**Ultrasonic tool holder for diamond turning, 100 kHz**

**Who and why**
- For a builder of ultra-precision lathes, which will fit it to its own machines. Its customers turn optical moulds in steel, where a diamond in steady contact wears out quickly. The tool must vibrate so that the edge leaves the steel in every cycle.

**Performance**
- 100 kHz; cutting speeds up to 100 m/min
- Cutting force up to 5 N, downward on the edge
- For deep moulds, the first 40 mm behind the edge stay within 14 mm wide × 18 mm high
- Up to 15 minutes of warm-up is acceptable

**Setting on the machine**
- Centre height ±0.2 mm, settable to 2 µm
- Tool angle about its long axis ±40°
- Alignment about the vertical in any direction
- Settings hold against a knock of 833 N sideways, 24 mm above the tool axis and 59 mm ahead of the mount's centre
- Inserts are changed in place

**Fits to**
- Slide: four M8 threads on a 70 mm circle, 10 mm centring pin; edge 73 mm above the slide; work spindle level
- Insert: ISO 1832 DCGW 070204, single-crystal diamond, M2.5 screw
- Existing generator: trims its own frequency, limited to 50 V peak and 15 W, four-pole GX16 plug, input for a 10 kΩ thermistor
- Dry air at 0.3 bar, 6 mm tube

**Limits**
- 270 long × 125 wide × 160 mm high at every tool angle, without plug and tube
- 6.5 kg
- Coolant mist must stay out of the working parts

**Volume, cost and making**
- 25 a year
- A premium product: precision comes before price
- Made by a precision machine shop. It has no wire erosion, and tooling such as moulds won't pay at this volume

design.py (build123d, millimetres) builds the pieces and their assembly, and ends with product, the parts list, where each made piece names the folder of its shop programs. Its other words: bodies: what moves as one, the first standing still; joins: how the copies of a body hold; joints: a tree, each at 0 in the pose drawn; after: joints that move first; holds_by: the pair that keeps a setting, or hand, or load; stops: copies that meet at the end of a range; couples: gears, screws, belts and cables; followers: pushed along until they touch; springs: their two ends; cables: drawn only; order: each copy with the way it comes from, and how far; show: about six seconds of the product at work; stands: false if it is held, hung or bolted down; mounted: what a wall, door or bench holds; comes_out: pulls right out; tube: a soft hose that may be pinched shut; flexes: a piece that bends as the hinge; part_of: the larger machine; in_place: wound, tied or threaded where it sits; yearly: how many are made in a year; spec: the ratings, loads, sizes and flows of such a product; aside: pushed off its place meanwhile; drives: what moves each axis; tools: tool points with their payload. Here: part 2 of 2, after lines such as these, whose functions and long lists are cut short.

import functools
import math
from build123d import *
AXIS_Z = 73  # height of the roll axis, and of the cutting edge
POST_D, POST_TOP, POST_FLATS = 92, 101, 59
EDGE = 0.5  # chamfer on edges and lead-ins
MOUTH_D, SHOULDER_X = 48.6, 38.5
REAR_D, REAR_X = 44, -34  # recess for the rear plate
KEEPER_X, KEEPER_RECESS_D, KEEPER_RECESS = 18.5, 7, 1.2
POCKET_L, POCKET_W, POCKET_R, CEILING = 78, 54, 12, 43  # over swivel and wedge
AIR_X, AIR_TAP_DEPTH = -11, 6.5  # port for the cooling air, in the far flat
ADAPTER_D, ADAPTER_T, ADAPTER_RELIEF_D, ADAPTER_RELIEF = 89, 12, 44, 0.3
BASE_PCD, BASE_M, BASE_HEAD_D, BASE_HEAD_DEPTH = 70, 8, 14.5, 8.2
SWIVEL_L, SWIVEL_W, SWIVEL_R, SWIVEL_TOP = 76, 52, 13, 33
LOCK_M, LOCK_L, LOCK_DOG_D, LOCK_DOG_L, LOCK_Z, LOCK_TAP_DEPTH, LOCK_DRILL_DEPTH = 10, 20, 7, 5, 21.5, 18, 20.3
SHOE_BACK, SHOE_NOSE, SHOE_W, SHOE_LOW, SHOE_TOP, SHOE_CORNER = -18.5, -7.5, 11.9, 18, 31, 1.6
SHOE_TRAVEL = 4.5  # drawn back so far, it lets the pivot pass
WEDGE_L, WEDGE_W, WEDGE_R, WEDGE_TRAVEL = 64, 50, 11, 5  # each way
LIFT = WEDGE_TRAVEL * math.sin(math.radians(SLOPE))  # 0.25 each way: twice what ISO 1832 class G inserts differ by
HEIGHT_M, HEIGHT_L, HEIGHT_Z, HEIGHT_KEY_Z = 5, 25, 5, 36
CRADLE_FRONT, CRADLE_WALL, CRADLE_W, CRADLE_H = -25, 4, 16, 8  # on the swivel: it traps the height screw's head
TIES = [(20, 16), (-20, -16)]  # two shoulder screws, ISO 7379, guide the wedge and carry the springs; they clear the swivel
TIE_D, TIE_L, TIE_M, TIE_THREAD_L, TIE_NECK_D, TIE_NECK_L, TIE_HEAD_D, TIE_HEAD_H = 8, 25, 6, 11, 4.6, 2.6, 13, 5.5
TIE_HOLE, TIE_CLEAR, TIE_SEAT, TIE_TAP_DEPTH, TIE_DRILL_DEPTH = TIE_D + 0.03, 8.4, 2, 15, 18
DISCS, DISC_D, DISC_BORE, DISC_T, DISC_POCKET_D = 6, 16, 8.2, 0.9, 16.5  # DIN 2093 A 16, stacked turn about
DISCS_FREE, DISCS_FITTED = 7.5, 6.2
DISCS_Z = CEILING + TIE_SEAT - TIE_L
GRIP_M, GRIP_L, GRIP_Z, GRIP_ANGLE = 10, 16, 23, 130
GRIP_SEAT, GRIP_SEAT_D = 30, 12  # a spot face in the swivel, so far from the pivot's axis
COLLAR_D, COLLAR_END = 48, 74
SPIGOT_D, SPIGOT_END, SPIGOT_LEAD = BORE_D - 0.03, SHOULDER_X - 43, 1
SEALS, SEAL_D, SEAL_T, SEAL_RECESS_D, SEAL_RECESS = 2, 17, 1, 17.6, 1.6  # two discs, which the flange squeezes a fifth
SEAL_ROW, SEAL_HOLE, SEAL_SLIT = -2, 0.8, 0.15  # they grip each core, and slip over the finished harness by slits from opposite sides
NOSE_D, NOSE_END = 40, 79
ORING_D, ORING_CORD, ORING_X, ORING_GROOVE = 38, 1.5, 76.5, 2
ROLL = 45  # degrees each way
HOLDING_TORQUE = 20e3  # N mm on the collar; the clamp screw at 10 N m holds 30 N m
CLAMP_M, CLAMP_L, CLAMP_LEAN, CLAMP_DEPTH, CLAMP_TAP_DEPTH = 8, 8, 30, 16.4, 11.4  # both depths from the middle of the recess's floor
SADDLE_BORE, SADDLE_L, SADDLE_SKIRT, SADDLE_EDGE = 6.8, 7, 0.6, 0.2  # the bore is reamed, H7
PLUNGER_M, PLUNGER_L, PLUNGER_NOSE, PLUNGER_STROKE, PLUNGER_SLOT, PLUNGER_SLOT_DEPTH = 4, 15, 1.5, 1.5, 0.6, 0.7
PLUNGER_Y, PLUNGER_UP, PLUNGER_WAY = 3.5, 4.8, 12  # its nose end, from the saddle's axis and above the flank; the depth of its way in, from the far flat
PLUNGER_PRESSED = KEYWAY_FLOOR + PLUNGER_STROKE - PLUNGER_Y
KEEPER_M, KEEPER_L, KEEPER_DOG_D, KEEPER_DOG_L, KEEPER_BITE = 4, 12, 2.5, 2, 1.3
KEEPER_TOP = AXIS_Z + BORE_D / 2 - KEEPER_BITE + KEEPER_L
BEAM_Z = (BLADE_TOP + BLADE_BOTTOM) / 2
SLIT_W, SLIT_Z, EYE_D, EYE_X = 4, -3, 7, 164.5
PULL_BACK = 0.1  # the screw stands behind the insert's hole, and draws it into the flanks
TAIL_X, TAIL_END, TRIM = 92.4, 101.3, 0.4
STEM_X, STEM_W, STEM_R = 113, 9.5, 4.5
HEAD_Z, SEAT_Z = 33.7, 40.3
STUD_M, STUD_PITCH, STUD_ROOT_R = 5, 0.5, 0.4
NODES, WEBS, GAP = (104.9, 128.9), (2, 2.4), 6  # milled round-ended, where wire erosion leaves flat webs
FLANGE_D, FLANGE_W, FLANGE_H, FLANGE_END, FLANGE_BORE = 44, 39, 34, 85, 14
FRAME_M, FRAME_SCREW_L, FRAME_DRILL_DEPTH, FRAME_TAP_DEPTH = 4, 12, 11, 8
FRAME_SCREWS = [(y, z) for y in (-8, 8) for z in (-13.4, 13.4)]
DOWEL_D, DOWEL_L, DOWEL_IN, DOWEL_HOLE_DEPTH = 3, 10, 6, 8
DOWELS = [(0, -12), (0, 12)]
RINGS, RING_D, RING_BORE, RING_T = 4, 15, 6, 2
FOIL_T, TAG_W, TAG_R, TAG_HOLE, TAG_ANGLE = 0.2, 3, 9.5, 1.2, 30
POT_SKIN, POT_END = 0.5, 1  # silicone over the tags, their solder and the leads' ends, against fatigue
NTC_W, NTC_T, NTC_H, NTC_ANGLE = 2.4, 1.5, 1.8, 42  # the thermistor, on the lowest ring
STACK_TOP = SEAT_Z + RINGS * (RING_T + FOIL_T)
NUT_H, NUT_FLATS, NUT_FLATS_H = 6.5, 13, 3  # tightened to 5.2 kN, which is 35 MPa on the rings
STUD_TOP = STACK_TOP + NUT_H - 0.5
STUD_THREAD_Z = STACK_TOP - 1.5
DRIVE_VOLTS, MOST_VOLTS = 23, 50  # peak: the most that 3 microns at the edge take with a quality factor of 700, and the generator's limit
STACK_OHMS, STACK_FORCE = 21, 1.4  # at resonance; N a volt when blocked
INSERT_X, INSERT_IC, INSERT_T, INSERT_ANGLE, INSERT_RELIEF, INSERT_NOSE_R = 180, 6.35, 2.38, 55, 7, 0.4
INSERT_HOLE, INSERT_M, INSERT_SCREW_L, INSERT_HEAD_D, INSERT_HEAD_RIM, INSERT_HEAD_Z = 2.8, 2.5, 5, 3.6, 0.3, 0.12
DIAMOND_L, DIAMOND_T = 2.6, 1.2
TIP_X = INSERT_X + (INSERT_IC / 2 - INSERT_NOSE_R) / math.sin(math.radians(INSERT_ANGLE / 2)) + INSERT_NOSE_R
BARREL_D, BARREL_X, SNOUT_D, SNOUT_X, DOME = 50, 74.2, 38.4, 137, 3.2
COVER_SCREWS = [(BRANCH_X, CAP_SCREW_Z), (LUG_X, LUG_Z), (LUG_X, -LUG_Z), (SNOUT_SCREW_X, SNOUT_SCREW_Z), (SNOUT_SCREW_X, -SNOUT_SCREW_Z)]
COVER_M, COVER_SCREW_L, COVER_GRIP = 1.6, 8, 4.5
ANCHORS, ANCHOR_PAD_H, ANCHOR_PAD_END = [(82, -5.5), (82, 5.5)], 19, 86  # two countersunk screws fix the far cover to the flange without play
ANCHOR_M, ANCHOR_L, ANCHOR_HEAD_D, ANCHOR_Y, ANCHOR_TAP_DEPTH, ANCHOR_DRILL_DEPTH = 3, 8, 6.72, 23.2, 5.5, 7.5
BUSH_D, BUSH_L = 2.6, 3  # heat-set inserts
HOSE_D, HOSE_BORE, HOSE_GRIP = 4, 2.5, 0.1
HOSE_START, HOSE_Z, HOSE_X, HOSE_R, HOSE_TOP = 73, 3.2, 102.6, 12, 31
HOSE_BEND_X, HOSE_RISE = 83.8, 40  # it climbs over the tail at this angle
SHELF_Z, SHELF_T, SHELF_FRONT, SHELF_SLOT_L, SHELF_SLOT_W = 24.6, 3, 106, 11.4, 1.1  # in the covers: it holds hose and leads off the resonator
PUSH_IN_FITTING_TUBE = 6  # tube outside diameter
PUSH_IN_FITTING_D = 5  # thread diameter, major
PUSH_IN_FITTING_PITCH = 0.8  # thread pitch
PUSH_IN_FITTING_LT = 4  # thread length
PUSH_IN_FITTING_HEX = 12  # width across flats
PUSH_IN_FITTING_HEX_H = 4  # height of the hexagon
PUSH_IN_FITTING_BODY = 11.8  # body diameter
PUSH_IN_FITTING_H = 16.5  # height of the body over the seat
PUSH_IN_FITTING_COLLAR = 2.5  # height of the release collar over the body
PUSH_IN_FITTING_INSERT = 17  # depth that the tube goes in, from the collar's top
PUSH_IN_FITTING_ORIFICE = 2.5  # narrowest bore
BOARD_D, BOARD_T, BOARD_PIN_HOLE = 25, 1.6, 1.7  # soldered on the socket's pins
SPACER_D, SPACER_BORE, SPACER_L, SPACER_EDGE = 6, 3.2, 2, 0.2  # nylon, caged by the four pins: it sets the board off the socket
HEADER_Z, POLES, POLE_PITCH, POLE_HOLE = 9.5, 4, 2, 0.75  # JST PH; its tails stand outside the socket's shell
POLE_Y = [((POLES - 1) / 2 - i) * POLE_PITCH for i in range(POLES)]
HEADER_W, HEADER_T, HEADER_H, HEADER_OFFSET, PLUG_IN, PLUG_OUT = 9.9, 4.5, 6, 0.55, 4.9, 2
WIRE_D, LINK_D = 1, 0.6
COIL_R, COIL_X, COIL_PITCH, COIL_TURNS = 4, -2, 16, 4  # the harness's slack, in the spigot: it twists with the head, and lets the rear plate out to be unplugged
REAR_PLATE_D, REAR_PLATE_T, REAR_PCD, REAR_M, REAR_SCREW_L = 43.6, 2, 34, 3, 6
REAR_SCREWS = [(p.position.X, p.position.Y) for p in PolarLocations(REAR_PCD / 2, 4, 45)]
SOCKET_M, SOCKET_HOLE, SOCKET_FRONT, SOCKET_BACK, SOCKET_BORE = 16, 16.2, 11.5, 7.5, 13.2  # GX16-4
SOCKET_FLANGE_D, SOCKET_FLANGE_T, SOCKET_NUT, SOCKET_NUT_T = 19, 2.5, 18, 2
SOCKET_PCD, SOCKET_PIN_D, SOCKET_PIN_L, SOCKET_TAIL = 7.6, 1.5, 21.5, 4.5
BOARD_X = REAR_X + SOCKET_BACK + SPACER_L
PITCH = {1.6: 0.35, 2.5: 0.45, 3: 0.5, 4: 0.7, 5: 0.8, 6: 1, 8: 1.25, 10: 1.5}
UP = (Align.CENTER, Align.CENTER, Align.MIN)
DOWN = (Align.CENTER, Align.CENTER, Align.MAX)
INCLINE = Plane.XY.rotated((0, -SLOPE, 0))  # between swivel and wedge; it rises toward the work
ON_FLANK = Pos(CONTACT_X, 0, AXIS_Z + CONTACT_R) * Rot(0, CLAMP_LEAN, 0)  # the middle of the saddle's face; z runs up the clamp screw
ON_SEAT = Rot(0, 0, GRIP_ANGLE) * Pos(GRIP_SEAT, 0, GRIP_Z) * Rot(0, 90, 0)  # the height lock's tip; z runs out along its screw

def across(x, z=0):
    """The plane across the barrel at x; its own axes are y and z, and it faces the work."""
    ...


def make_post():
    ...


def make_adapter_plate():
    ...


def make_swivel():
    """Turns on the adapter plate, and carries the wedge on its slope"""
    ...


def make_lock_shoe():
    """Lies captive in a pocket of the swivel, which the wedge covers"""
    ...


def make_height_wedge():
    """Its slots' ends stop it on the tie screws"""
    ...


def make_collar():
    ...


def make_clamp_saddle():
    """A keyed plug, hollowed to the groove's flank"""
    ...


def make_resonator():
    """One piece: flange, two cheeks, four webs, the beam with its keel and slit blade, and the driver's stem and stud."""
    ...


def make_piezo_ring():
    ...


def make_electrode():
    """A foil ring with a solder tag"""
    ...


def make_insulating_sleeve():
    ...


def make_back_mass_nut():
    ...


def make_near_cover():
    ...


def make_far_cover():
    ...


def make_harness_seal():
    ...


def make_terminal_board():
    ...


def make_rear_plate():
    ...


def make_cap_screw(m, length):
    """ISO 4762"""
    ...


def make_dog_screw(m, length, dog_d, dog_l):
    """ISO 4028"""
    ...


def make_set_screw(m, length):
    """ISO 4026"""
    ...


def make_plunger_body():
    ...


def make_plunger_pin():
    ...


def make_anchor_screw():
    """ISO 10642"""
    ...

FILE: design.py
def make_tie_screw():
    """ISO 7379; the shoulder's end lies on z = 0, and the thread points down."""
    with BuildPart() as screw:
        Cylinder(TIE_D / 2, TIE_L, align=UP)
        chamfer(screw.edges().group_by(Axis.Z)[0], 0.24)
        Cylinder(TIE_NECK_D / 2, TIE_NECK_L, align=DOWN)
        with Locations((0, 0, -TIE_NECK_L)):
            Cylinder(TIE_M / 2, TIE_THREAD_L - TIE_NECK_L, align=DOWN)
        with Locations((0, 0, TIE_L)):
            Cylinder(TIE_HEAD_D / 2, TIE_HEAD_H, align=UP)
        chamfer(screw.edges().group_by(Axis.Z)[-1] + screw.edges().group_by(Axis.Z)[0], EDGE)
        with BuildSketch(Plane.XY.offset(TIE_L + TIE_HEAD_H)):
            RegularPolygon(2, 6, major_radius=False)
        extrude(amount=-3.3, mode=Mode.SUBTRACT)
    return screw.part


def make_disc_springs():
    return make_sleeve(DISC_D, DISC_BORE, DISCS_FITTED)


def make_push_in_fitting_body():
    up, down = (Align.CENTER, Align.CENTER, Align.MIN), (Align.CENTER, Align.CENTER, Align.MAX)
    with BuildPart() as body:
        Cylinder(PUSH_IN_FITTING_BODY / 2, PUSH_IN_FITTING_H, align=up)
        chamfer(body.faces().sort_by(Axis.Z)[-1].edges(), 0.6)
        with BuildSketch():
            RegularPolygon(PUSH_IN_FITTING_HEX / 2, 6, major_radius=False)
        extrude(amount=PUSH_IN_FITTING_HEX_H)
        Cylinder(PUSH_IN_FITTING_D / 2, PUSH_IN_FITTING_LT, align=down)
        chamfer(body.faces().sort_by(Axis.Z)[0].edges(), PUSH_IN_FITTING_PITCH * 0.6)
        Cylinder(PUSH_IN_FITTING_ORIFICE / 2, 2 * PUSH_IN_FITTING_H + 2 * PUSH_IN_FITTING_LT, mode=Mode.SUBTRACT)
        with Locations((0, 0, PUSH_IN_FITTING_H)):
            Cylinder(PUSH_IN_FITTING_TUBE / 2 + 0.1, PUSH_IN_FITTING_INSERT - PUSH_IN_FITTING_COLLAR, align=down, mode=Mode.SUBTRACT)  # the tube stops here
            Cylinder(PUSH_IN_FITTING_TUBE / 2 + 1, 6, align=down, mode=Mode.SUBTRACT)  # room for the collar's sleeve
    return body.part


def make_push_in_fitting_collar():
    up = (Align.CENTER, Align.CENTER, Align.MIN)
    with BuildPart() as collar:
        with Locations((0, 0, PUSH_IN_FITTING_H - 4.5)):
            Cylinder(PUSH_IN_FITTING_TUBE / 2 + 0.95, 4.5 + PUSH_IN_FITTING_COLLAR, align=up)
        with Locations((0, 0, PUSH_IN_FITTING_H + 1.1)):
            Cylinder(PUSH_IN_FITTING_TUBE / 2 + 2, PUSH_IN_FITTING_COLLAR - 1.1, align=up)
        chamfer(collar.faces().sort_by(Axis.Z)[-1].edges(), 0.3)
        with Locations((0, 0, PUSH_IN_FITTING_H)):
            Cylinder(PUSH_IN_FITTING_TUBE / 2 + 0.1, 20, mode=Mode.SUBTRACT)
    return collar.part


def hose_z(x):
    return HOSE_Z + (x - HOSE_BEND_X) * math.tan(math.radians(HOSE_RISE))


def make_air_hose():
    with BuildPart() as hose:
        with BuildLine(Plane.XZ):
            FilletPolyline((HOSE_START, HOSE_Z), (HOSE_BEND_X, HOSE_Z), (HOSE_X, hose_z(HOSE_X)), (HOSE_X, HOSE_TOP), radius=HOSE_R)
        with BuildSketch(across(HOSE_START, HOSE_Z)):
            Circle(HOSE_D / 2)
            Circle(HOSE_BORE / 2, mode=Mode.SUBTRACT)
        sweep()
    return hose.part


def make_tag_potting():
    """A bead of silicone on the rings' rim, round the two tags of one pole; the lower tag lies on z = 0."""
    pitch = 2 * (RING_T + FOIL_T)
    with BuildPart() as bead:
        with BuildSketch(Plane.XY.offset(-POT_END)):
            with Locations((TAG_R / 2, 0)):
                SlotCenterToCenter(TAG_R, TAG_W + 2 * POT_SKIN)
            Circle(RING_D / 2, mode=Mode.SUBTRACT)
            with Locations((TAG_R, 0)):
                Circle(TAG_HOLE / 2, mode=Mode.SUBTRACT)
        extrude(amount=pitch + FOIL_T + 2 * POT_END)
        with BuildSketch(Plane.XY, Plane.XY.offset(pitch)):
            with Locations((TAG_R / 2, 0)):
                SlotCenterToCenter(TAG_R, TAG_W)
        extrude(amount=FOIL_T, mode=Mode.SUBTRACT)
    return bead.part


def make_thermistor():
    """A coated bead, with the silicone that beds it on the ring."""
    with BuildPart() as bead:
        with BuildSketch():
            with Locations((RING_D / 2 + NTC_T, 0)):
                RectangleRounded(2 * NTC_T, NTC_W, EDGE, align=(Align.MAX, Align.CENTER))
            Circle(RING_D / 2, mode=Mode.SUBTRACT)
        extrude(amount=NTC_H)
    return bead.part


def make_sleeve(outside, bore, length, align=UP):
    with BuildPart() as sleeve:
        Cylinder(outside / 2, length, align=align)
        Hole(bore / 2)
    return sleeve.part


def make_board_spacer():
    with BuildPart() as spacer:
        Cylinder(SPACER_D / 2, SPACER_L, align=UP)
        chamfer(spacer.edges().filter_by(GeomType.CIRCLE), SPACER_EDGE)
        Hole(SPACER_BORE / 2)
    return spacer.part


def make_dowel():
    with BuildPart() as dowel:
        Cylinder(DOWEL_D / 2, DOWEL_L, align=UP)
        chamfer(dowel.edges().filter_by(GeomType.CIRCLE), 0.3)
    return dowel.part


def make_o_ring():
    with BuildPart() as ring:
        Torus((ORING_D + ORING_CORD) / 2, ORING_CORD / 2)
    return ring.part


def insert_blank():
    """The 55 degree rhombus with its clearance, rake face at z = 0."""
    half = math.radians(INSERT_ANGLE / 2)
    long, short = INSERT_IC / 2 / math.sin(half), INSERT_IC / 2 / math.cos(half)
    with BuildPart() as blank:
        with BuildSketch() as rake:
            Polygon((long, 0), (0, short), (-long, 0), (0, -short), align=None)
            fillet(rake.vertices(), INSERT_NOSE_R)
        extrude(amount=INSERT_T, dir=(0, 0, -1), taper=INSERT_RELIEF)
    return blank.part


def make_insert_body():
    with BuildPart() as body:
        add(insert_blank())
        with Locations((TIP_X - INSERT_X - DIAMOND_L, 0, 0)):
            Box(2 * DIAMOND_L, INSERT_IC, DIAMOND_T, align=(Align.MIN, Align.CENTER, Align.MAX), mode=Mode.SUBTRACT)
        with Locations((0, 0, -INSERT_HEAD_RIM)):
            Cylinder(INSERT_HEAD_D / 2 + 0.15, INSERT_T, align=UP, mode=Mode.SUBTRACT)
            CounterSinkHole(INSERT_HOLE / 2, INSERT_HEAD_D / 2, INSERT_T, 60)
    return body.part


def make_diamond():
    with BuildPart() as diamond:
        add(insert_blank())
        with Locations((TIP_X - INSERT_X - DIAMOND_L, 0, 0)):
            Box(2 * DIAMOND_L, INSERT_IC, DIAMOND_T, align=(Align.MIN, Align.CENTER, Align.MAX), mode=Mode.INTERSECT)
    return diamond.part


def make_insert_screw():
    cone = (INSERT_HEAD_D - INSERT_M) / 2 / math.tan(math.radians(30))
    with BuildPart() as screw:
        with BuildSketch(Plane.XZ):
            Polygon((0, 0), (0, -INSERT_SCREW_L), (INSERT_M / 2, -INSERT_SCREW_L), (INSERT_M / 2, -INSERT_HEAD_RIM - cone),
                    (INSERT_HEAD_D / 2, -INSERT_HEAD_RIM), (INSERT_HEAD_D / 2, 0), align=None)
        revolve(axis=Axis.Z)
        with BuildSketch():  # Torx T7
            Circle(1)
            with PolarLocations(1.1, 6):
                Circle(0.35, mode=Mode.SUBTRACT)
        extrude(amount=-1.2, mode=Mode.SUBTRACT)
    return screw.part


def make_header():
    """JST B4B-PH-K: top entry, pins on y = 0."""
    with BuildPart() as header:
        with Locations((0, HEADER_OFFSET, 0)):
            Box(HEADER_W, HEADER_T, HEADER_H, align=UP)
        extrude(Pos(0, HEADER_OFFSET, HEADER_H) * plug_outline(0.02), amount=-PLUG_IN, mode=Mode.SUBTRACT)
        with Locations(*[(y, 0) for y in POLE_Y]):
            Cylinder(0.32, 3.4, align=DOWN)
    return header.part


def plug_outline(play):
    with BuildSketch() as outline:
        Rectangle(HEADER_W - 1.2 + 2 * play, HEADER_T - 1.2 + 2 * play)
        with Locations((0, HEADER_T / 4)):  # the key
            Rectangle(3 + 2 * play, HEADER_T / 2)
    return outline.sketch


def make_plug():
    """JST PHR-4"""
    with BuildPart() as plug:
        extrude(Pos(0, HEADER_OFFSET, HEADER_H) * plug_outline(0), amount=-PLUG_IN)
        with Locations((0, HEADER_OFFSET, HEADER_H)):
            Box(HEADER_W - 0.1, HEADER_T, PLUG_OUT, align=UP)
    return plug.part


def make_socket_shell():
    with BuildPart() as shell:
        Cylinder(SOCKET_M / 2, SOCKET_BACK, align=DOWN)
        Cylinder(SOCKET_FLANGE_D / 2, SOCKET_FLANGE_T, align=DOWN)
        Cylinder(SOCKET_M / 2, SOCKET_FRONT, align=UP)
        chamfer(shell.faces().sort_by(Axis.Z)[-1].edges(), 0.4)
        Hole(SOCKET_BORE / 2)
        with Locations((0, SOCKET_BORE / 2, 0)):  # the slot for the plug's key
            Box(2.2, 1.2, SOCKET_FRONT, align=UP, mode=Mode.SUBTRACT)
    return shell.part


def make_socket_insulator():
    with BuildPart() as insulator:
        with Locations((0, 0, -SOCKET_BACK)):
            Cylinder(SOCKET_BORE / 2 + 0.015, SOCKET_BACK + 1, align=UP)
        with PolarLocations(SOCKET_PCD / 2, POLES, 45):
            Hole(SOCKET_PIN_D / 2 - 0.015)
    return insulator.part


def make_socket_pins():
    with BuildPart() as pins:
        with Locations((0, 0, -SOCKET_BACK - SOCKET_TAIL)):
            with PolarLocations(SOCKET_PCD / 2, POLES, 45):
                Cylinder(SOCKET_PIN_D / 2, SOCKET_PIN_L, align=UP)
        chamfer(pins.faces().group_by(Axis.Z)[-1].edges(), 0.3)
    return pins.part

def make_socket_nut():
    with BuildPart() as nut:
        with BuildSketch(Plane.XY.offset(REAR_PLATE_T)):
            RegularPolygon(SOCKET_NUT / 2, 6, major_radius=False)
            Circle(SOCKET_M / 2 + 0.04, mode=Mode.SUBTRACT)
        extrude(amount=SOCKET_NUT_T)
    return nut.part


if __name__ == "__main__":
    head = Pos(0, 0, AXIS_Z)
    forward, backward, toward_viewer = Rot(0, 90, 0), Rot(0, -90, 0), Rot(90, 0, 0)
    slope = Pos(0, 0, SWIVEL_TOP)
    rear = Pos(REAR_X, 0, AXIS_Z) * backward
    air_port = Pos(AIR_X, POST_FLATS / 2, AXIS_Z) * Rot(-90, 0, 0)
    stack = [head * Pos(STEM_X, 0, SEAT_Z + i * (RING_T + FOIL_T)) for i in range(RINGS)]
    foils = [place * Pos(0, 0, RING_T) * Rot(0, 0, 180 + TAG_ANGLE * (-1) ** i) for i, place in enumerate(stack)]
    board_place = across(BOARD_X, AXIS_Z).location
    header_place = board_place * Pos(0, HEADER_Z, BOARD_T) * Rot(0, 0, 180)
    plunger_place = ON_FLANK * Pos(0, PLUNGER_Y, PLUNGER_UP) * toward_viewer
    frame_screw, cover_screw = make_cap_screw(FRAME_M, FRAME_SCREW_L), make_cap_screw(COVER_M, COVER_SCREW_L)
    rear_screw, anchor_screw, tie_screw = make_cap_screw(REAR_M, REAR_SCREW_L), make_anchor_screw(), make_tie_screw()
    dowel, seal, bush, discs = make_dowel(), make_harness_seal(), make_sleeve(BUSH_D, COVER_M, BUSH_L, DOWN), make_disc_springs()
    ring, electrode, potting = make_piezo_ring(), make_electrode(), make_tag_potting()
    assembly = Compound(children=[
        Location() * make_adapter_plate(),  # Adapter plate-1
        slope * make_swivel(),  # Swivel-1
        Location() * make_lock_shoe(),  # Lock shoe-1
        Pos(SHOE_BACK - LOCK_L, 0, LOCK_Z) * backward * make_dog_screw(LOCK_M, LOCK_L, LOCK_DOG_D, LOCK_DOG_L),  # Lock screw-1
        slope * make_height_wedge(),  # Height wedge-1
        slope * INCLINE.location * Pos(CRADLE_FRONT - CRADLE_WALL, 0, HEIGHT_Z) * backward * make_cap_screw(HEIGHT_M, HEIGHT_L),  # Height screw-1
        Location() * make_post(),  # Post-1
        *[Pos(x, y, DISCS_Z) * discs for x, y in TIES],  # Disc spring stack
        *[Pos(x, y, CEILING + TIE_SEAT) * Rot(180, 0, 0) * tie_screw for x, y in TIES],  # Tie screw
        ON_SEAT * Pos(0, 0, GRIP_L) * make_set_screw(GRIP_M, GRIP_L),  # Height lock screw-1
        ON_FLANK * make_clamp_saddle(),  # Clamp saddle-1
        plunger_place * make_plunger_body(),  # Saddle plunger-1
        plunger_place * Pos(0, 0, -PLUNGER_PRESSED) * make_plunger_pin(),  # Plunger pin-1
        ON_FLANK * Pos(0, 0, SADDLE_L + CLAMP_L) * make_set_screw(CLAMP_M, CLAMP_L),  # Clamp screw-1
        Pos(KEEPER_X, 0, KEEPER_TOP) * make_dog_screw(KEEPER_M, KEEPER_L, KEEPER_DOG_D, KEEPER_DOG_L),  # Retaining screw-1
        rear * make_rear_plate(),  # Rear plate-1
        *[rear * Pos(u, v, REAR_PLATE_T) * rear_screw for u, v in REAR_SCREWS],  # Rear screw
        rear * make_socket_shell(),  # Socket shell-1
        rear * make_socket_insulator(),  # Socket insulator-1
        rear * make_socket_pins(),  # Socket pins-1
        rear * make_socket_nut(),  # Socket nut-1
        board_place * Pos(0, 0, -SPACER_L) * make_board_spacer(),  # Board spacer-1
        board_place * make_terminal_board(),  # Terminal board-1
        header_place * make_header(),  # Header-1
        header_place * make_plug(),  # Harness plug-1
        air_port * make_push_in_fitting_body(),  # Air fitting-1
        air_port * make_push_in_fitting_collar(),  # Fitting collar-1
        head * make_collar(),  # Collar-1
        head * Pos(ORING_X, 0, 0) * forward * make_o_ring(),  # Collar O-ring-1
        *[head * Pos(NOSE_END - DOWEL_IN, y, z) * forward * dowel for y, z in DOWELS],  # Dowel
        *[across(NOSE_END - SEAL_RECESS + (i + 0.5) * SEAL_T, AXIS_Z).location * Rot(0, 180 * i, 0) * seal for i in range(SEALS)],  # Harness seal
        head * make_air_hose(),  # Air hose-1
        head * make_resonator(),  # Resonator-1
        *[head * Pos(FLANGE_END, y, z) * forward * frame_screw for y, z in FRAME_SCREWS],  # Frame screw
        stack[0] * Pos(0, 0, STUD_ROOT_R) * make_insulating_sleeve(),  # Insulating sleeve-1
        *[place * ring for place in stack],  # Piezo ring
        *[place * electrode for place in foils],  # Electrode
        *[place * potting for place in foils[:2]],  # Tag potting
        stack[0] * Pos(0, 0, (RING_T - NTC_H) / 2) * Rot(0, 0, 180 - NTC_ANGLE) * make_thermistor(),  # Thermistor-1
        head * Pos(STEM_X, 0, STACK_TOP) * make_back_mass_nut(),  # Back mass nut-1
        head * Pos(INSERT_X, 0, 0) * make_insert_body(),  # Insert-1
        head * Pos(INSERT_X, 0, 0) * make_diamond(),  # Diamond-1
        head * Pos(INSERT_X - PULL_BACK, 0, INSERT_HEAD_Z) * make_insert_screw(),  # Insert screw-1
        head * make_far_cover(),  # Far cover-1
        *[head * Pos(x, ANCHOR_Y, z) * Rot(-90, 0, 0) * anchor_screw for x, z in ANCHORS],  # Anchor screw
        head * make_near_cover(),  # Near cover-1
        *[head * Pos(x, 0, z) * toward_viewer * bush for x, z in COVER_SCREWS],  # Cover bush
        *[head * Pos(x, -COVER_GRIP, z) * toward_viewer * cover_screw for x, z in COVER_SCREWS],  # Cover screw
    ])


def copies(name, count):
    return [f"{name}-{i + 1}" for i in range(count)]


def thread(male, d, start, end, pitch=None):
    return {"male": male, "d": d, "pitch": pitch or PITCH[d], "from": list(start), "to": list(end)}


def round_stem(radius, degrees, z):
    """A place beside the stack; the angle counts from its back toward the far side."""
    return [STEM_X - radius * math.cos(math.radians(degrees)), radius * math.sin(math.radians(degrees)), AXIS_Z + z]


def tag_eye(electrode):
    """The eye of an electrode's tag: the even ones point to the near side, the odd ones to the far."""
    return round_stem(TAG_R, -TAG_ANGLE * (-1) ** electrode, SEAT_Z + RING_T + electrode * (RING_T + FOIL_T))


def harness_core(pole, shelf_y, bow, end):
    """From the plug, coiled down the spigot's bore, through the seals, up beside the hose to the shelf, and in a slack bow to the stack."""
    y, start = POLE_Y[pole], 90 * pole - 45

    def round_axis(x, degrees):
        return [x, COIL_R * math.cos(math.radians(degrees)), AXIS_Z + COIL_R * math.sin(math.radians(degrees))]

    coil = []
    for quarter in range(1, 4 * COIL_TURNS):
        angle = start + 90 * quarter
        heading = Vector(COIL_PITCH / (2 * math.pi * COIL_R), -math.sin(math.radians(angle)), math.cos(math.radians(angle))).normalized()
        coil.append(["head", round_axis(COIL_X + COIL_PITCH * quarter / 4, angle), list(heading)])
    return [["post", [BOARD_X + BOARD_T + HEADER_H + PLUG_OUT, y, AXIS_Z + HEADER_Z - HEADER_OFFSET], FRONT],
            ["head", round_axis(SPIGOT_END, start), FRONT],
            *coil,
            ["head", round_axis(COIL_X + COIL_PITCH * COIL_TURNS + COIL_R, start), FRONT],
            *[["head", [x, y, AXIS_Z + SEAL_ROW], FRONT] for x in (COLLAR_END, NOSE_END + 1)],
            ["head", [TAIL_X, shelf_y, AXIS_Z + hose_z(TAIL_X)], [math.cos(math.radians(HOSE_RISE)), 0, math.sin(math.radians(HOSE_RISE))]],
            *[["head", [HOSE_X, shelf_y, AXIS_Z + z], TOP] for z in (SHELF_Z, SHELF_Z + SHELF_T)],
            ["head", round_stem(*bow, HEAD_Z), TOP],
            ["resonator", end, TOP]]


def stack_link(pole):
    """A tinned wire, soldered into both tags of one pole."""
    return [["resonator", tag_eye(electrode), TOP] for electrode in (pole, pole + 2)]


SOCKET = "GX aviation connector, 16 mm panel socket, 4 pins, 125 V, 5 A"
INSERT = "turning insert DCGW 070204, single-crystal diamond brazed on carbide"
CONNECTOR = "JST PH connector, 4 poles, 100 V, 2 A: header B4B-PH-K with plug PHR-4"
FITTING = "push-in pneumatic fitting M5, 6 mm tube, straight, 10 bar"
PLUNGER = "spring plunger M4 x 15, pin, slot, steel, 4 to 12 N"
AMPLITUDE = 0.003  # at the edge, mm
SWING = math.degrees(AMPLITUDE / (TIP_X - NODES[1]))
FREQUENCY = 100e3
TORQUE_A_VOLT = STACK_FORCE * (NODES[1] - STEM_X) / 1000  # N m about the front node
STACK = [name for pair in zip(copies("Piezo ring", RINGS), copies("Electrode", RINGS)) for name in pair]
NODE_RING = f"Piezo ring-{RINGS}"
TOP, UNDER, FRONT, BACK, NEAR, FAR = [0, 0, 1], [0, 0, -1], [1, 0, 0], [-1, 0, 0], [0, -1, 0], [0, 1, 0]
UPHILL, DOWNHILL = list(INCLINE.x_dir), list(-INCLINE.x_dir)
CLAMP_WAY, GRIP_WAY = list(Plane(ON_FLANK).z_dir), list(Plane(ON_SEAT).z_dir)
HEIGHT_HEAD = list(INCLINE.from_local_coords((CRADLE_FRONT - CRADLE_WALL, 0, HEIGHT_Z)) + (0, 0, SWIVEL_TOP))
AIR_INLET = [AIR_X, POST_FLATS / 2 + PUSH_IN_FITTING_H, AXIS_Z]
HEIGHT_TURN = 360 * WEDGE_TRAVEL / PITCH[HEIGHT_M]
NTC_LEADS = [round_stem(RING_D / 2 + WIRE_D, NTC_ANGLE + side, SEAT_Z + (RING_T - NTC_H) / 2) for side in (4, -4)]
# Colour, place in the shelf's slot, the bow's radius and angle round the stem, and the end
CORES = [("blue", 5, (10.5, 46), NTC_LEADS[0]), ("white", 3.9, (10.9, 38), NTC_LEADS[1]), ("black", 2.8, (11.3, 30), tag_eye(1)), ("red", -2.8, (10.6, -41), tag_eye(0))]

product = {
    "name": "Ultrasonic tool holder for diamond turning",
    "yearly": 25,
    "part_of": "diamond turning machine",
    "stands": False,
    "mounted": ["Adapter plate-1"],
    "pieces": {
        "Adapter plate": {"folder": "adapter_plate", "material": "stainless steel 420", "finish": "ground steel"},
        "Swivel": {"folder": "swivel", "material": "stainless steel 420", "finish": "ground steel"},
        "Lock shoe": {"folder": "lock_shoe", "material": "phosphor bronze", "finish": "bronze"},
        "Height wedge": {"folder": "height_wedge", "material": "phosphor bronze", "finish": "bronze"},
        "Post": {"folder": "post", "material": "stainless steel 303", "finish": "stainless steel"},
        "Clamp saddle": {"folder": "clamp_saddle", "material": "phosphor bronze", "finish": "bronze"},
        "Rear plate": {"folder": "rear_plate", "material": "stainless steel 304", "finish": "stainless steel"},
        "Collar": {"folder": "collar", "material": "stainless steel 420", "finish": "ground steel"},
        "Resonator": {"folder": "resonator", "material": "stainless steel 420", "finish": "polished steel",
                      "threads": [thread(True, STUD_M, (STEM_X, 0, STUD_THREAD_Z), (STEM_X, 0, STUD_TOP), STUD_PITCH)]},
        "Insulating sleeve": {"folder": "insulating_sleeve", "material": "PTFE", "finish": "white plastic"},
        "Electrode": {"folder": "electrode", "material": "phosphor bronze", "finish": "bronze"},
        "Back mass nut": {"folder": "back_mass_nut", "material": "stainless steel 303", "finish": "stainless steel",
                          "threads": [thread(False, STUD_M, (0, 0, 0), (0, 0, NUT_H), STUD_PITCH)]},
        "Terminal board": {"folder": "terminal_board", "material": "FR4", "finish": "green plastic"},
        "Harness seal": {"folder": "harness_seal", "material": "silicone", "finish": "grey rubber"},
        "Near cover": {"folder": "near_cover", "material": "PA12", "finish": "white paint"},
        "Far cover": {"folder": "far_cover", "material": "PA12", "finish": "white paint"},
        "Piezo ring": {"bought": "piezo actuator ring, hard PZT, 15 x 6 x 2, silvered and poled, 320 pC/N, 100 V", "material": "ceramic", "finish": "dark grey plastic", "grams": 2.3},
        "Thermistor": {"bought": "NTC thermistor 10 k, coated bead, 150 C", "material": "ceramic", "finish": "black plastic", "grams": 0.02},
        "Tag potting": {"bought": "RTV silicone potting compound, neutral cure, 200 C", "material": "silicone", "finish": "grey rubber", "grams": 0.1},
        "Insert": {"bought": INSERT, "material": "tungsten carbide", "finish": "blackened steel", "grams": 1.2},
        "Diamond": {"bought": INSERT, "material": "diamond", "finish": "chrome", "grams": 0.02},
        "Insert screw": {"bought": "insert screw M2.5 x 5, 60 degree head, Torx T7", "material": "alloy steel", "finish": "blackened steel", "grams": 0.2,
                         "threads": [thread(True, INSERT_M, (0, 0, -INSERT_SCREW_L), (0, 0, -1.5))]},
        "Clamp screw": {"bought": f"ISO4026 M{CLAMP_M}x{CLAMP_L}", "finish": "zinc steel"},
        "Saddle plunger": {"bought": PLUNGER, "material": "mild steel", "finish": "blackened steel", "grams": 0.92,
                           "threads": [thread(True, PLUNGER_M, (0, 0, -PLUNGER_L), (0, 0, 0))]},
        "Plunger pin": {"bought": PLUNGER, "material": "hardened steel", "finish": "hardened steel", "grams": 0.049},
        "Retaining screw": {"bought": "dog-point set screw ISO 4028 M4 x 12, stainless, with locking patch", "material": "stainless steel", "finish": "stainless steel", "grams": 0.9,
                            "threads": [thread(True, KEEPER_M, (0, 0, KEEPER_DOG_L - KEEPER_L), (0, 0, 0))]},
        "Lock screw": {"bought": "dog-point set screw ISO 4028 M10 x 20, steel 45H", "material": "alloy steel", "finish": "blackened steel", "grams": 9,
                       "threads": [thread(True, LOCK_M, (0, 0, LOCK_DOG_L - LOCK_L), (0, 0, 0))]},
        "Height lock screw": {"bought": f"ISO4026 M{GRIP_M}x{GRIP_L}"},
        "Height screw": {"bought": f"ISO4762 M{HEIGHT_M}x{HEIGHT_L}"},
        "Tie screw": {"bought": "shoulder screw 8 x 25, M6, ISO 7379, 12.9", "material": "alloy steel", "finish": "blackened steel", "grams": 17,
                      "threads": [thread(True, TIE_M, (0, 0, -TIE_THREAD_L), (0, 0, -TIE_NECK_L))]},
        "Disc spring stack": {"bought": f"{DISCS} disc springs DIN 2093 A {DISC_D}, {DISC_D} x {DISC_BORE} x {DISC_T}, in series, free length {DISCS_FREE}",
                              "material": "spring steel", "finish": "blackened steel", "grams": 6.3},
        "Frame screw": {"bought": f"ISO4762 M{FRAME_M}x{FRAME_SCREW_L}"},
        "Rear screw": {"bought": f"ISO4762 M{REAR_M}x{REAR_SCREW_L}", "finish": "stainless steel"},
        "Anchor screw": {"bought": f"ISO10642 M{ANCHOR_M}x{ANCHOR_L}", "finish": "stainless steel"},
        "Cover screw": {"bought": f"ISO4762 M{COVER_M}x{COVER_SCREW_L}", "finish": "stainless steel"},
        "Cover bush": {"bought": f"INSERT M{COVER_M}x{BUSH_L}"},
        "Dowel": {"bought": "hardened dowel pin 3 m6 x 10, steel, ISO 8734", "material": "hardened steel, 60 HRC", "finish": "ground steel", "grams": 0.55},
        "Collar O-ring": {"bought": f"ORING {ORING_D}x{ORING_CORD}", "material": "rubber FKM"},
        "Air fitting": {"bought": FITTING, "material": "brass", "finish": "nickel", "grams": 10.8,
                        "threads": [thread(True, PUSH_IN_FITTING_D, (0, 0, -PUSH_IN_FITTING_LT), (0, 0, 0))]},
        "Fitting collar": {"bought": FITTING, "material": "pom", "finish": "black plastic", "grams": 0.26},
        "Air hose": {"bought": "polyurethane air hose 4 x 2.5, 10 bar", "material": "TPU", "finish": "blue plastic", "grams": 0.45, "tube": HOSE_D},
        "Board spacer": {"bought": "round spacer M3 x 2, bore 3.2, outside 6, nylon", "material": "pa6", "finish": "white plastic", "grams": 0.046},
        "Header": {"bought": CONNECTOR, "material": "PA66", "finish": "white plastic", "grams": 0.25},
        "Harness plug": {"bought": CONNECTOR, "material": "PA66", "finish": "white plastic", "grams": 0.25},
        "Socket shell": {"bought": SOCKET, "material": "zinc alloy, nickel plated", "finish": "nickel", "grams": 9.6,
                         "threads": [thread(True, SOCKET_M, (0, 0, 0), (0, 0, SOCKET_FRONT), 1)]},
        "Socket insulator": {"bought": SOCKET, "material": "phenolic", "finish": "black plastic", "grams": 1.2},
        "Socket pins": {"bought": SOCKET, "material": "brass, silver plated", "finish": "brass", "grams": 1.02},
        "Socket nut": {"bought": SOCKET, "material": "brass, nickel plated", "finish": "nickel", "grams": 1.4,
                       "threads": [thread(False, SOCKET_M, (0, 0, REAR_PLATE_T), (0, 0, REAR_PLATE_T + SOCKET_NUT_T), 1)]},
    },
    "bodies": {
        "adapter": ["Adapter plate-1"],
        "swivel": ["Swivel-1", "Lock shoe-1"],
        "lock screw": ["Lock screw-1"],
        "height screw": ["Height screw-1"],
        "wedge": ["Height wedge-1"],
        "post": ["Post-1", *copies("Tie screw", 2), *copies("Disc spring stack", 2), "Clamp saddle-1", "Saddle plunger-1", "Retaining screw-1", "Air fitting-1",
                 "Rear plate-1", *copies("Rear screw", 4), "Socket shell-1", "Socket insulator-1", "Socket pins-1", "Socket nut-1",
                 "Board spacer-1", "Terminal board-1", "Header-1", "Harness plug-1"],
        "height lock screw": ["Height lock screw-1"],
        "plunger pin": ["Plunger pin-1"],
        "fitting collar": ["Fitting collar-1"],
        "clamp screw": ["Clamp screw-1"],
        "head": ["Collar-1", "Collar O-ring-1", *copies("Dowel", 2), *copies("Frame screw", 4), "Air hose-1", NODE_RING,
                 "Far cover-1", "Near cover-1", *copies("Cover bush", 5), *copies("Cover screw", 5)],
        "resonator": ["Resonator-1", "Insulating sleeve-1", *[name for name in STACK if name != NODE_RING], "Back mass nut-1", *copies("Tag potting", 2), "Thermistor-1",
                      "Insert-1", "Diamond-1", "Insert screw-1", *copies("Harness seal", SEALS), *copies("Anchor screw", 2)],
    },
    # The bushes are knurled and heat-set. The nut, the plunger and the insert, frame, anchor, cover and rear screws are set with threadlocker,
    # and a film of non-setting sealant closes the covers' seam and the rear plate
    "joins": [*[[name, "Collar-1", "press"] for name in copies("Dowel", 2)],
              *[[name, "Far cover-1", "press"] for name in copies("Cover bush", 5)],
              *[[bead, foil, "glue"] for bead, foil in zip(copies("Tag potting", 2), copies("Electrode", 2))],
              ["Thermistor-1", "Piezo ring-1", "glue"],
              ["Header-1", "Terminal board-1", "solder"],
              ["Socket pins-1", "Terminal board-1", "solder"],
              ["Socket pins-1", "Socket insulator-1", "press"], ["Socket insulator-1", "Socket shell-1", "press"]],  # fast as sold
    "joints": [
        {"name": "lock", "type": "screw", "on": "swivel", "moves": "lock screw", "at": [SHOE_BACK, 0, LOCK_Z], "axis": BACK, "pitch": PITCH[LOCK_M],
         "range": [0, 360 * (SWIVEL_L / 2 + SHOE_BACK) / PITCH[LOCK_M]], "comes_out": True},
        {"name": "alignment", "type": "hinge", "on": "adapter", "moves": "swivel", "at": [0, 0, ADAPTER_T], "axis": TOP,
         "after": {"lock": 180}, "holds_by": ["Lock shoe-1", "Adapter plate-1"]},
        {"name": "height screw", "type": "hinge", "on": "swivel", "moves": "height screw", "at": HEIGHT_HEAD, "axis": DOWNHILL, "range": [-HEIGHT_TURN, HEIGHT_TURN],
         "after": {"height lock": 90}},
        {"name": "wedge", "type": "slide", "on": "swivel", "moves": "wedge", "at": [0, 0, SWIVEL_TOP], "axis": UPHILL, "range": [-WEDGE_TRAVEL, WEDGE_TRAVEL]},
        {"name": "height", "type": "slide", "on": "swivel", "moves": "post", "at": [0, 0, CEILING], "axis": TOP, "range": [-LIFT, LIFT],
         "holds_by": ["Height lock screw-1", "Swivel-1"]},
        {"name": "height lock", "type": "screw", "on": "post", "moves": "height lock screw", "at": list(ON_SEAT.position), "axis": GRIP_WAY, "pitch": PITCH[GRIP_M],
         "range": [0, 360 * (POST_D / 2 - GRIP_SEAT) / PITCH[GRIP_M] + 720], "comes_out": True},
        {"name": "plunger", "type": "slide", "on": "post", "moves": "plunger pin", "at": list((ON_FLANK * Pos(0, PLUNGER_Y, PLUNGER_UP)).position), "axis": FAR,
         "range": [0, PLUNGER_STROKE - PLUNGER_PRESSED]},
        {"name": "tube release", "type": "slide", "on": "post", "moves": "fitting collar", "at": AIR_INLET, "axis": NEAR, "range": [0, 1]},
        {"name": "clamp", "type": "screw", "on": "post", "moves": "clamp screw", "at": list(ON_FLANK.position), "axis": CLAMP_WAY, "pitch": PITCH[CLAMP_M],
         "range": [0, 360 * CLAMP_TAP_DEPTH / PITCH[CLAMP_M]], "comes_out": True},
        {"name": "tool angle", "type": "hinge", "on": "post", "moves": "head", "at": [SHOULDER_X, 0, AXIS_Z], "axis": FRONT, "range": [-ROLL, ROLL],
         "after": {"clamp": 180}, "holds_by": ["Clamp saddle-1", "Collar-1"]},
        {"name": "vibration", "type": "hinge", "on": "head", "moves": "resonator", "at": [NODES[1], 0, AXIS_Z + BEAM_Z], "axis": FAR, "range": [-SWING, SWING],
         "flexes": "Resonator-1"},
    ],
    "couples": [{"follows": "wedge", "drive": "height screw", "ratio": PITCH[HEIGHT_M] / 360, "between": ["Height wedge-1", "Height screw-1"]}],
    "followers": [{"joint": "height", "between": ["Post-1", "Height wedge-1"], "toward": -1}],
    "springs": [{"copy": name, "from": ["post", [x, y, DISCS_Z]], "to": ["swivel", [x, y, DISCS_Z + DISCS_FITTED]]} for name, (x, y) in zip(copies("Disc spring stack", 2), TIES)],
    "stops": [*[{"joint": "wedge", "at": at, "between": ["Height wedge-1", "Tie screw-1"]} for at in (-WEDGE_TRAVEL, WEDGE_TRAVEL)],
              *[{"joint": "tool angle", "at": at, "between": ["Collar-1", "Retaining screw-1"]} for at in (-ROLL, ROLL)]],
    "drives": [{"joint": "vibration", "by": [NODE_RING, "Piezo ring-1"], "rated": round(TORQUE_A_VOLT * DRIVE_VOLTS, 2), "peak": round(TORQUE_A_VOLT * MOST_VOLTS, 2),
                "speed": round(2 * math.pi * FREQUENCY * SWING)}],
    "tools": [{"on": "Diamond-1", "at": [TIP_X, 0, AXIS_Z], "payload_kg": 0.002}],
    # One rail: the generator in its own cabinet (110 or 220 V) locks on the resonance and gives the socket up to 23 V and 1.1 A peak at 100 kHz; 3 microns take 8 W, 12 W at the most.
    # It limits itself to 50 V and 15 W, which would give 4 microns, and the machine's emergency stop cuts it. No brake or encoder: it reads the amplitude from voltage and current.
    # Red: drive, J1.1 to electrodes 1 and 3. Black: return and earth, J1.2 to electrodes 2 and 4, and so to nut and frame.
    # White and blue: J1.3 and J1.4 to the thermistor on the ceramic, for the generator's heat cut-out. All are PTFE leads of 0.15 mm2, good for 2 A.
    "cables": [*[{"d": WIRE_D, "finish": f"{colour} plastic", "through": harness_core(pole, *way)} for pole, (colour, *way) in enumerate(CORES)],
               *[{"d": LINK_D, "finish": "nickel", "through": stack_link(pole)} for pole in (0, 1)]],
    "order": [
        {"put": ["Post-1"]},
        {"group": "wedge", "steps": [{"put": ["Height wedge-1"]}, {"put": ["Height screw-1"], "from": DOWNHILL, "travel": 30}]},

        {"group": "base", "steps": [
            {"put": ["Swivel-1"]},
            {"put": ["Lock shoe-1"], "path": [[-4, 0, 0], [0, 0, 30]]},
            {"put": ["@wedge"], "from": list(INCLINE.z_dir), "travel": 15}]},
        {"put": ["@base"], "from": UNDER, "travel": 45},
        {"put": copies("Disc spring stack", 2), "from": UNDER, "travel": 30},
        {"put": copies("Tie screw", 2), "from": UNDER, "travel": 60},
        {"put": ["Height lock screw-1"], "from": GRIP_WAY, "travel": 25},
        {"put": ["Air fitting-1", "Fitting collar-1"], "from": FAR, "travel": 10},
        {"put": ["Saddle plunger-1", "Plunger pin-1"], "from": FAR, "travel": 30},
        {"group": "driver", "steps": [
            {"put": ["Resonator-1"]},
            {"put": ["Insulating sleeve-1"], "from": TOP, "travel": 20},
            *[{"put": [name], "from": TOP, "travel": 20} for name in STACK],
            {"put": ["Back mass nut-1"], "from": TOP, "travel": 12},
            {"put": ["Thermistor-1"], "from": [-1, 1, 0], "travel": 10},
            {"put": copies("Tag potting", 2), "in_place": "poured"}]},
        {"group": "far half", "steps": [{"put": ["Far cover-1"]}, {"put": copies("Cover bush", 5), "from": NEAR, "travel": 8}]},
        {"group": "head", "steps": [
            {"put": ["Collar-1"]},
            {"put": copies("Dowel", 2), "from": FRONT, "travel": 10},
            {"put": ["Collar O-ring-1"], "from": FRONT, "travel": 10},
            *[{"put": [name], "from": FRONT, "travel": 10} for name in copies("Harness seal", SEALS)],
            {"put": ["@driver"], "from": FRONT, "travel": 10},
            # The frame screws are laid in between the cheeks, from above and below
            *[{"put": [name], "path": [[FRAME_SCREW_L + 0.2, 0, 0], [0, 0, z]]} for name, (_, z) in zip(copies("Frame screw", 4), FRAME_SCREWS)],
            {"put": ["Air hose-1"], "in_place": "threaded"},
            {"put": ["@far half"], "from": FAR, "travel": 30},
            {"put": copies("Anchor screw", 2), "from": FAR, "travel": 12},
            {"put": ["Near cover-1"], "from": NEAR, "travel": 30},
            {"put": copies("Cover screw", 5), "from": NEAR, "travel": 25}]},
        {"put": ["@head"], "from": FRONT, "travel": 60},
        {"put": ["Retaining screw-1"], "from": TOP, "travel": 20},
        {"put": ["Clamp saddle-1"], "from": CLAMP_WAY, "travel": 25},
        {"put": ["Clamp screw-1"], "from": CLAMP_WAY, "travel": 15},
        {"group": "wired board", "steps": [{"put": ["Terminal board-1"]}, {"put": ["Header-1"], "from": FRONT, "travel": 6}]},
        {"group": "back", "steps": [
            {"put": ["Rear plate-1"]},
            {"put": ["Socket shell-1", "Socket insulator-1", "Socket pins-1"], "from": FRONT, "travel": 15},
            {"put": ["Socket nut-1"], "from": BACK, "travel": 15},
            {"put": ["Board spacer-1"], "from": FRONT, "travel": 8},
            {"put": ["@wired board"], "from": FRONT, "travel": 8},
            {"put": ["Harness plug-1"], "from": FRONT, "travel": 8}]},
        {"put": ["@back"], "from": BACK, "travel": 40},
        {"put": copies("Rear screw", 4), "from": BACK, "travel": 20},
        {"put": ["Insert-1", "Diamond-1"], "from": TOP, "travel": 15},
        {"put": ["Insert screw-1"], "from": TOP, "travel": 15},
        # The pivot's lead-in pushes the loose shoe back
        {"put": ["Adapter plate-1"], "from": UNDER, "travel": 30, "aside": {"Lock shoe-1": [-SHOE_TRAVEL, 0, 0]}},
        {"put": ["Lock screw-1"], "from": BACK, "travel": 40},
    ],
    "show": [
        {"move": {"lock": 180}, "seconds": 0.3},
        {"move": {"alignment": -20}, "seconds": 0.6},
        {"move": {"alignment": 20}, "seconds": 0.8},
        {"move": {"alignment": 0, "clamp": 180}, "seconds": 0.6},
        {"move": {"tool angle": ROLL, "lock": 0}, "seconds": 0.7},
        {"move": {"tool angle": -ROLL}, "seconds": 1},
        {"move": {"tool angle": 0}, "seconds": 0.7},
        {"move": {"clamp": 0, "height lock": 90}, "seconds": 0.3},
        {"move": {"height screw": HEIGHT_TURN}, "seconds": 0.5},
        {"move": {"height screw": 0}, "seconds": 0.5},
        {"move": {"height lock": 0}, "seconds": 0.2},
        *[{"move": {"vibration": way * SWING}, "seconds": 0.1} for way in (1, -1) * 4 + (0,)],
    ],
    "spec": {"size": [241, 110, 140], "grams": 5700, "volts": MOST_VOLTS, "watts": 15,
             "mates": [["Adapter plate-1", f"PCD {BASE_PCD}"]],
             "flows": [{"of": "air", "bar": 0.3, "in": AIR_INLET, "out": [SNOUT_X, 0, AXIS_Z + SLIT_Z]}],
             "loads": [{"on": "Collar-1", "newtons": round(HOLDING_TORQUE / (COLLAR_D / 2)), "way": NEAR, "at": [COLLAR_END - 15, 0, AXIS_Z + COLLAR_D / 2]},
                       {"on": "Diamond-1", "newtons": 5, "way": UNDER, "at": [TIP_X, 0, AXIS_Z]}]},
}
